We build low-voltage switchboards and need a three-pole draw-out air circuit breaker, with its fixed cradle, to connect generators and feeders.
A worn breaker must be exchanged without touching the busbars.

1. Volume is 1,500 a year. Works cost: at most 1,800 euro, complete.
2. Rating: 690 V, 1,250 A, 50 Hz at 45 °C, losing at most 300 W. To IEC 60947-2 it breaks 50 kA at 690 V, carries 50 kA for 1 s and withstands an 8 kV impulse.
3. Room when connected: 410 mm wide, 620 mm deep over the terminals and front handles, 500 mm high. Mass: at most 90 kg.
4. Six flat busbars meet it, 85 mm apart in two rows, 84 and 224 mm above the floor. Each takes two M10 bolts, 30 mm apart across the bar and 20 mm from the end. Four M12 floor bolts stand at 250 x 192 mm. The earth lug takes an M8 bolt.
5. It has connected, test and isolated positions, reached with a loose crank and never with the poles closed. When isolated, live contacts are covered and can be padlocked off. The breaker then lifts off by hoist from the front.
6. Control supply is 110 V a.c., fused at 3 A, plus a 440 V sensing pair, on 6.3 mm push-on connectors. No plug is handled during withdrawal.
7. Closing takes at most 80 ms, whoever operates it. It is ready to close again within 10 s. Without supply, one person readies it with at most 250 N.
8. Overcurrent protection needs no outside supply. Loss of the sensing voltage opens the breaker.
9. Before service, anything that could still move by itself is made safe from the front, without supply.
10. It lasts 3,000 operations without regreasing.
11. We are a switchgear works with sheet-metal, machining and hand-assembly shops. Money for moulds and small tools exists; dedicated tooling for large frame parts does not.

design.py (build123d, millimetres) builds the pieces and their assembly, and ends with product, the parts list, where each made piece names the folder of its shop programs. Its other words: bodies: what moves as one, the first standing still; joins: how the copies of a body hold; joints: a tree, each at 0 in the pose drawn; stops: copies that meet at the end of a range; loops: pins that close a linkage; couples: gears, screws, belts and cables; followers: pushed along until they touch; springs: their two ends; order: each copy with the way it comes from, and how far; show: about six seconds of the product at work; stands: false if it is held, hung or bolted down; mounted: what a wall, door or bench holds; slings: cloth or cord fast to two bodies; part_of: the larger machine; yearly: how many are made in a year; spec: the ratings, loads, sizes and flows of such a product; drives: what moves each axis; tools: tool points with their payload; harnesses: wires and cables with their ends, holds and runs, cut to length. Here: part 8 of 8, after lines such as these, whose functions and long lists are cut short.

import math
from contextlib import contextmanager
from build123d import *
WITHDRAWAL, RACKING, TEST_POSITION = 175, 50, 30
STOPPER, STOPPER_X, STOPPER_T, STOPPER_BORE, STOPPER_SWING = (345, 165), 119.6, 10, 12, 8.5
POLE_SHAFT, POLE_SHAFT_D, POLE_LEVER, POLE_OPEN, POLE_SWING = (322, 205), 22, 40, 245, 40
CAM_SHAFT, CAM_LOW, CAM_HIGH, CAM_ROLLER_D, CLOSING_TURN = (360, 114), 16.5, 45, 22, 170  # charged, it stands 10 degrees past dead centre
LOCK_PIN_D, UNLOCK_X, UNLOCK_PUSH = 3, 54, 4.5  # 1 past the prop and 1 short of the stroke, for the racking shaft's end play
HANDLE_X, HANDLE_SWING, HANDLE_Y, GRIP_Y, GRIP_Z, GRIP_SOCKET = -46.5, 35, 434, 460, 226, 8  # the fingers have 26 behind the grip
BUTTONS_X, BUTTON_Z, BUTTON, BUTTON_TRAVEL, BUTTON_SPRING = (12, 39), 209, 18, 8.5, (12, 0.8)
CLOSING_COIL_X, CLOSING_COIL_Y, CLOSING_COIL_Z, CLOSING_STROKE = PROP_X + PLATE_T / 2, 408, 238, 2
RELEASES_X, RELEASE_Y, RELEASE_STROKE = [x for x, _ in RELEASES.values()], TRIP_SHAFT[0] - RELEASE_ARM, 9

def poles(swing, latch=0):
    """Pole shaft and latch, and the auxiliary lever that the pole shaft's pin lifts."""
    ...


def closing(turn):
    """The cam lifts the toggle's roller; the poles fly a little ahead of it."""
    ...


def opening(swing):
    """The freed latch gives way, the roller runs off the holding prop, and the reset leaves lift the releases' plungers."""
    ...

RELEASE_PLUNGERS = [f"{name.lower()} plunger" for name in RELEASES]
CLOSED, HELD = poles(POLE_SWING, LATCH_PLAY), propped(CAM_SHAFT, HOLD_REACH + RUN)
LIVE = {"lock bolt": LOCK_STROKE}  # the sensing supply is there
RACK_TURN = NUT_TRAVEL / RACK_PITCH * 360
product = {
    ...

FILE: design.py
    "show": [
        {"move": LIVE, "seconds": 0.2},
        {"move": {"close button": BUTTON_TRAVEL, "closing plunger": CLOSING_STROKE}, "seconds": 0.3},
        *[{"move": closing(CLOSING_TURN * k / 8), "seconds": 0.1, "steady": True} for k in (1, 2)],
        *[{"move": {**closing(CLOSING_TURN * k / 8), "close button": 0, "closing plunger": 0}, "seconds": 0.1, "steady": True} for k in range(3, 8)],
        {"move": {"cam shaft": CLOSING_TURN, **CLOSED}, "seconds": 0.1, "steady": True},
        {"move": {"handle": HANDLE_SWING, "cam shaft": CLOSING_TURN + 30}, "seconds": 0.5},
        {"move": {"handle": 0}, "seconds": 0.3},
        {"move": {"motor": 720, "cam shaft": 360}, "seconds": 0.9},
        {"move": HELD, "seconds": 0.1},  # the roller settles on the holding prop as soon as the cam has left it
        {"move": {"open button": BUTTON_TRAVEL, **dict.fromkeys(RELEASE_PLUNGERS, RELEASE_STROKE)}, "seconds": 0.2},  # any one of the three trips it
        *[{"move": opening(POLE_SWING * k / 5), "seconds": 0.1, "steady": True} for k in range(4, -1, -1)],
        {"move": poles(0), "seconds": 0.2},
        {"move": {"open button": 0}, "seconds": 0.2},
        {"move": {"stopper": STOPPER_SWING}, "seconds": 0.2},
        {"move": {"racking screw": RACK_TURN}, "seconds": 1.2},
        {"move": {"stopper": 0, "lock bolt": UNLOCK_PUSH}, "seconds": 0.1},
        {"move": {"withdrawal": WITHDRAWAL}, "seconds": 1.4},
    ],
    "stands": False,
    "mounted": ["Floor channel-1", "Front floor channel-1"],
    "part_of": "low-voltage switchboard",
    "spec": {
        "volts": 690, "amps": 1250, "hz": 50, "ka": 50, "bil_kv": 8, "watts_lost": 230, "cooling": "AN", "ambient": 45,
        "grams": 80000,
        "loads": [{"joint": "handle", "newtons": 250}],
        "mates": [["Terminal-1", "holes 30"], ["Floor channel-1", "holes 250"]],
        "swap": {"pull": [0, 1, 0], "grip": "Draw handle-1", "release": "racking screw", "live": False, "tools": True},
    },
}
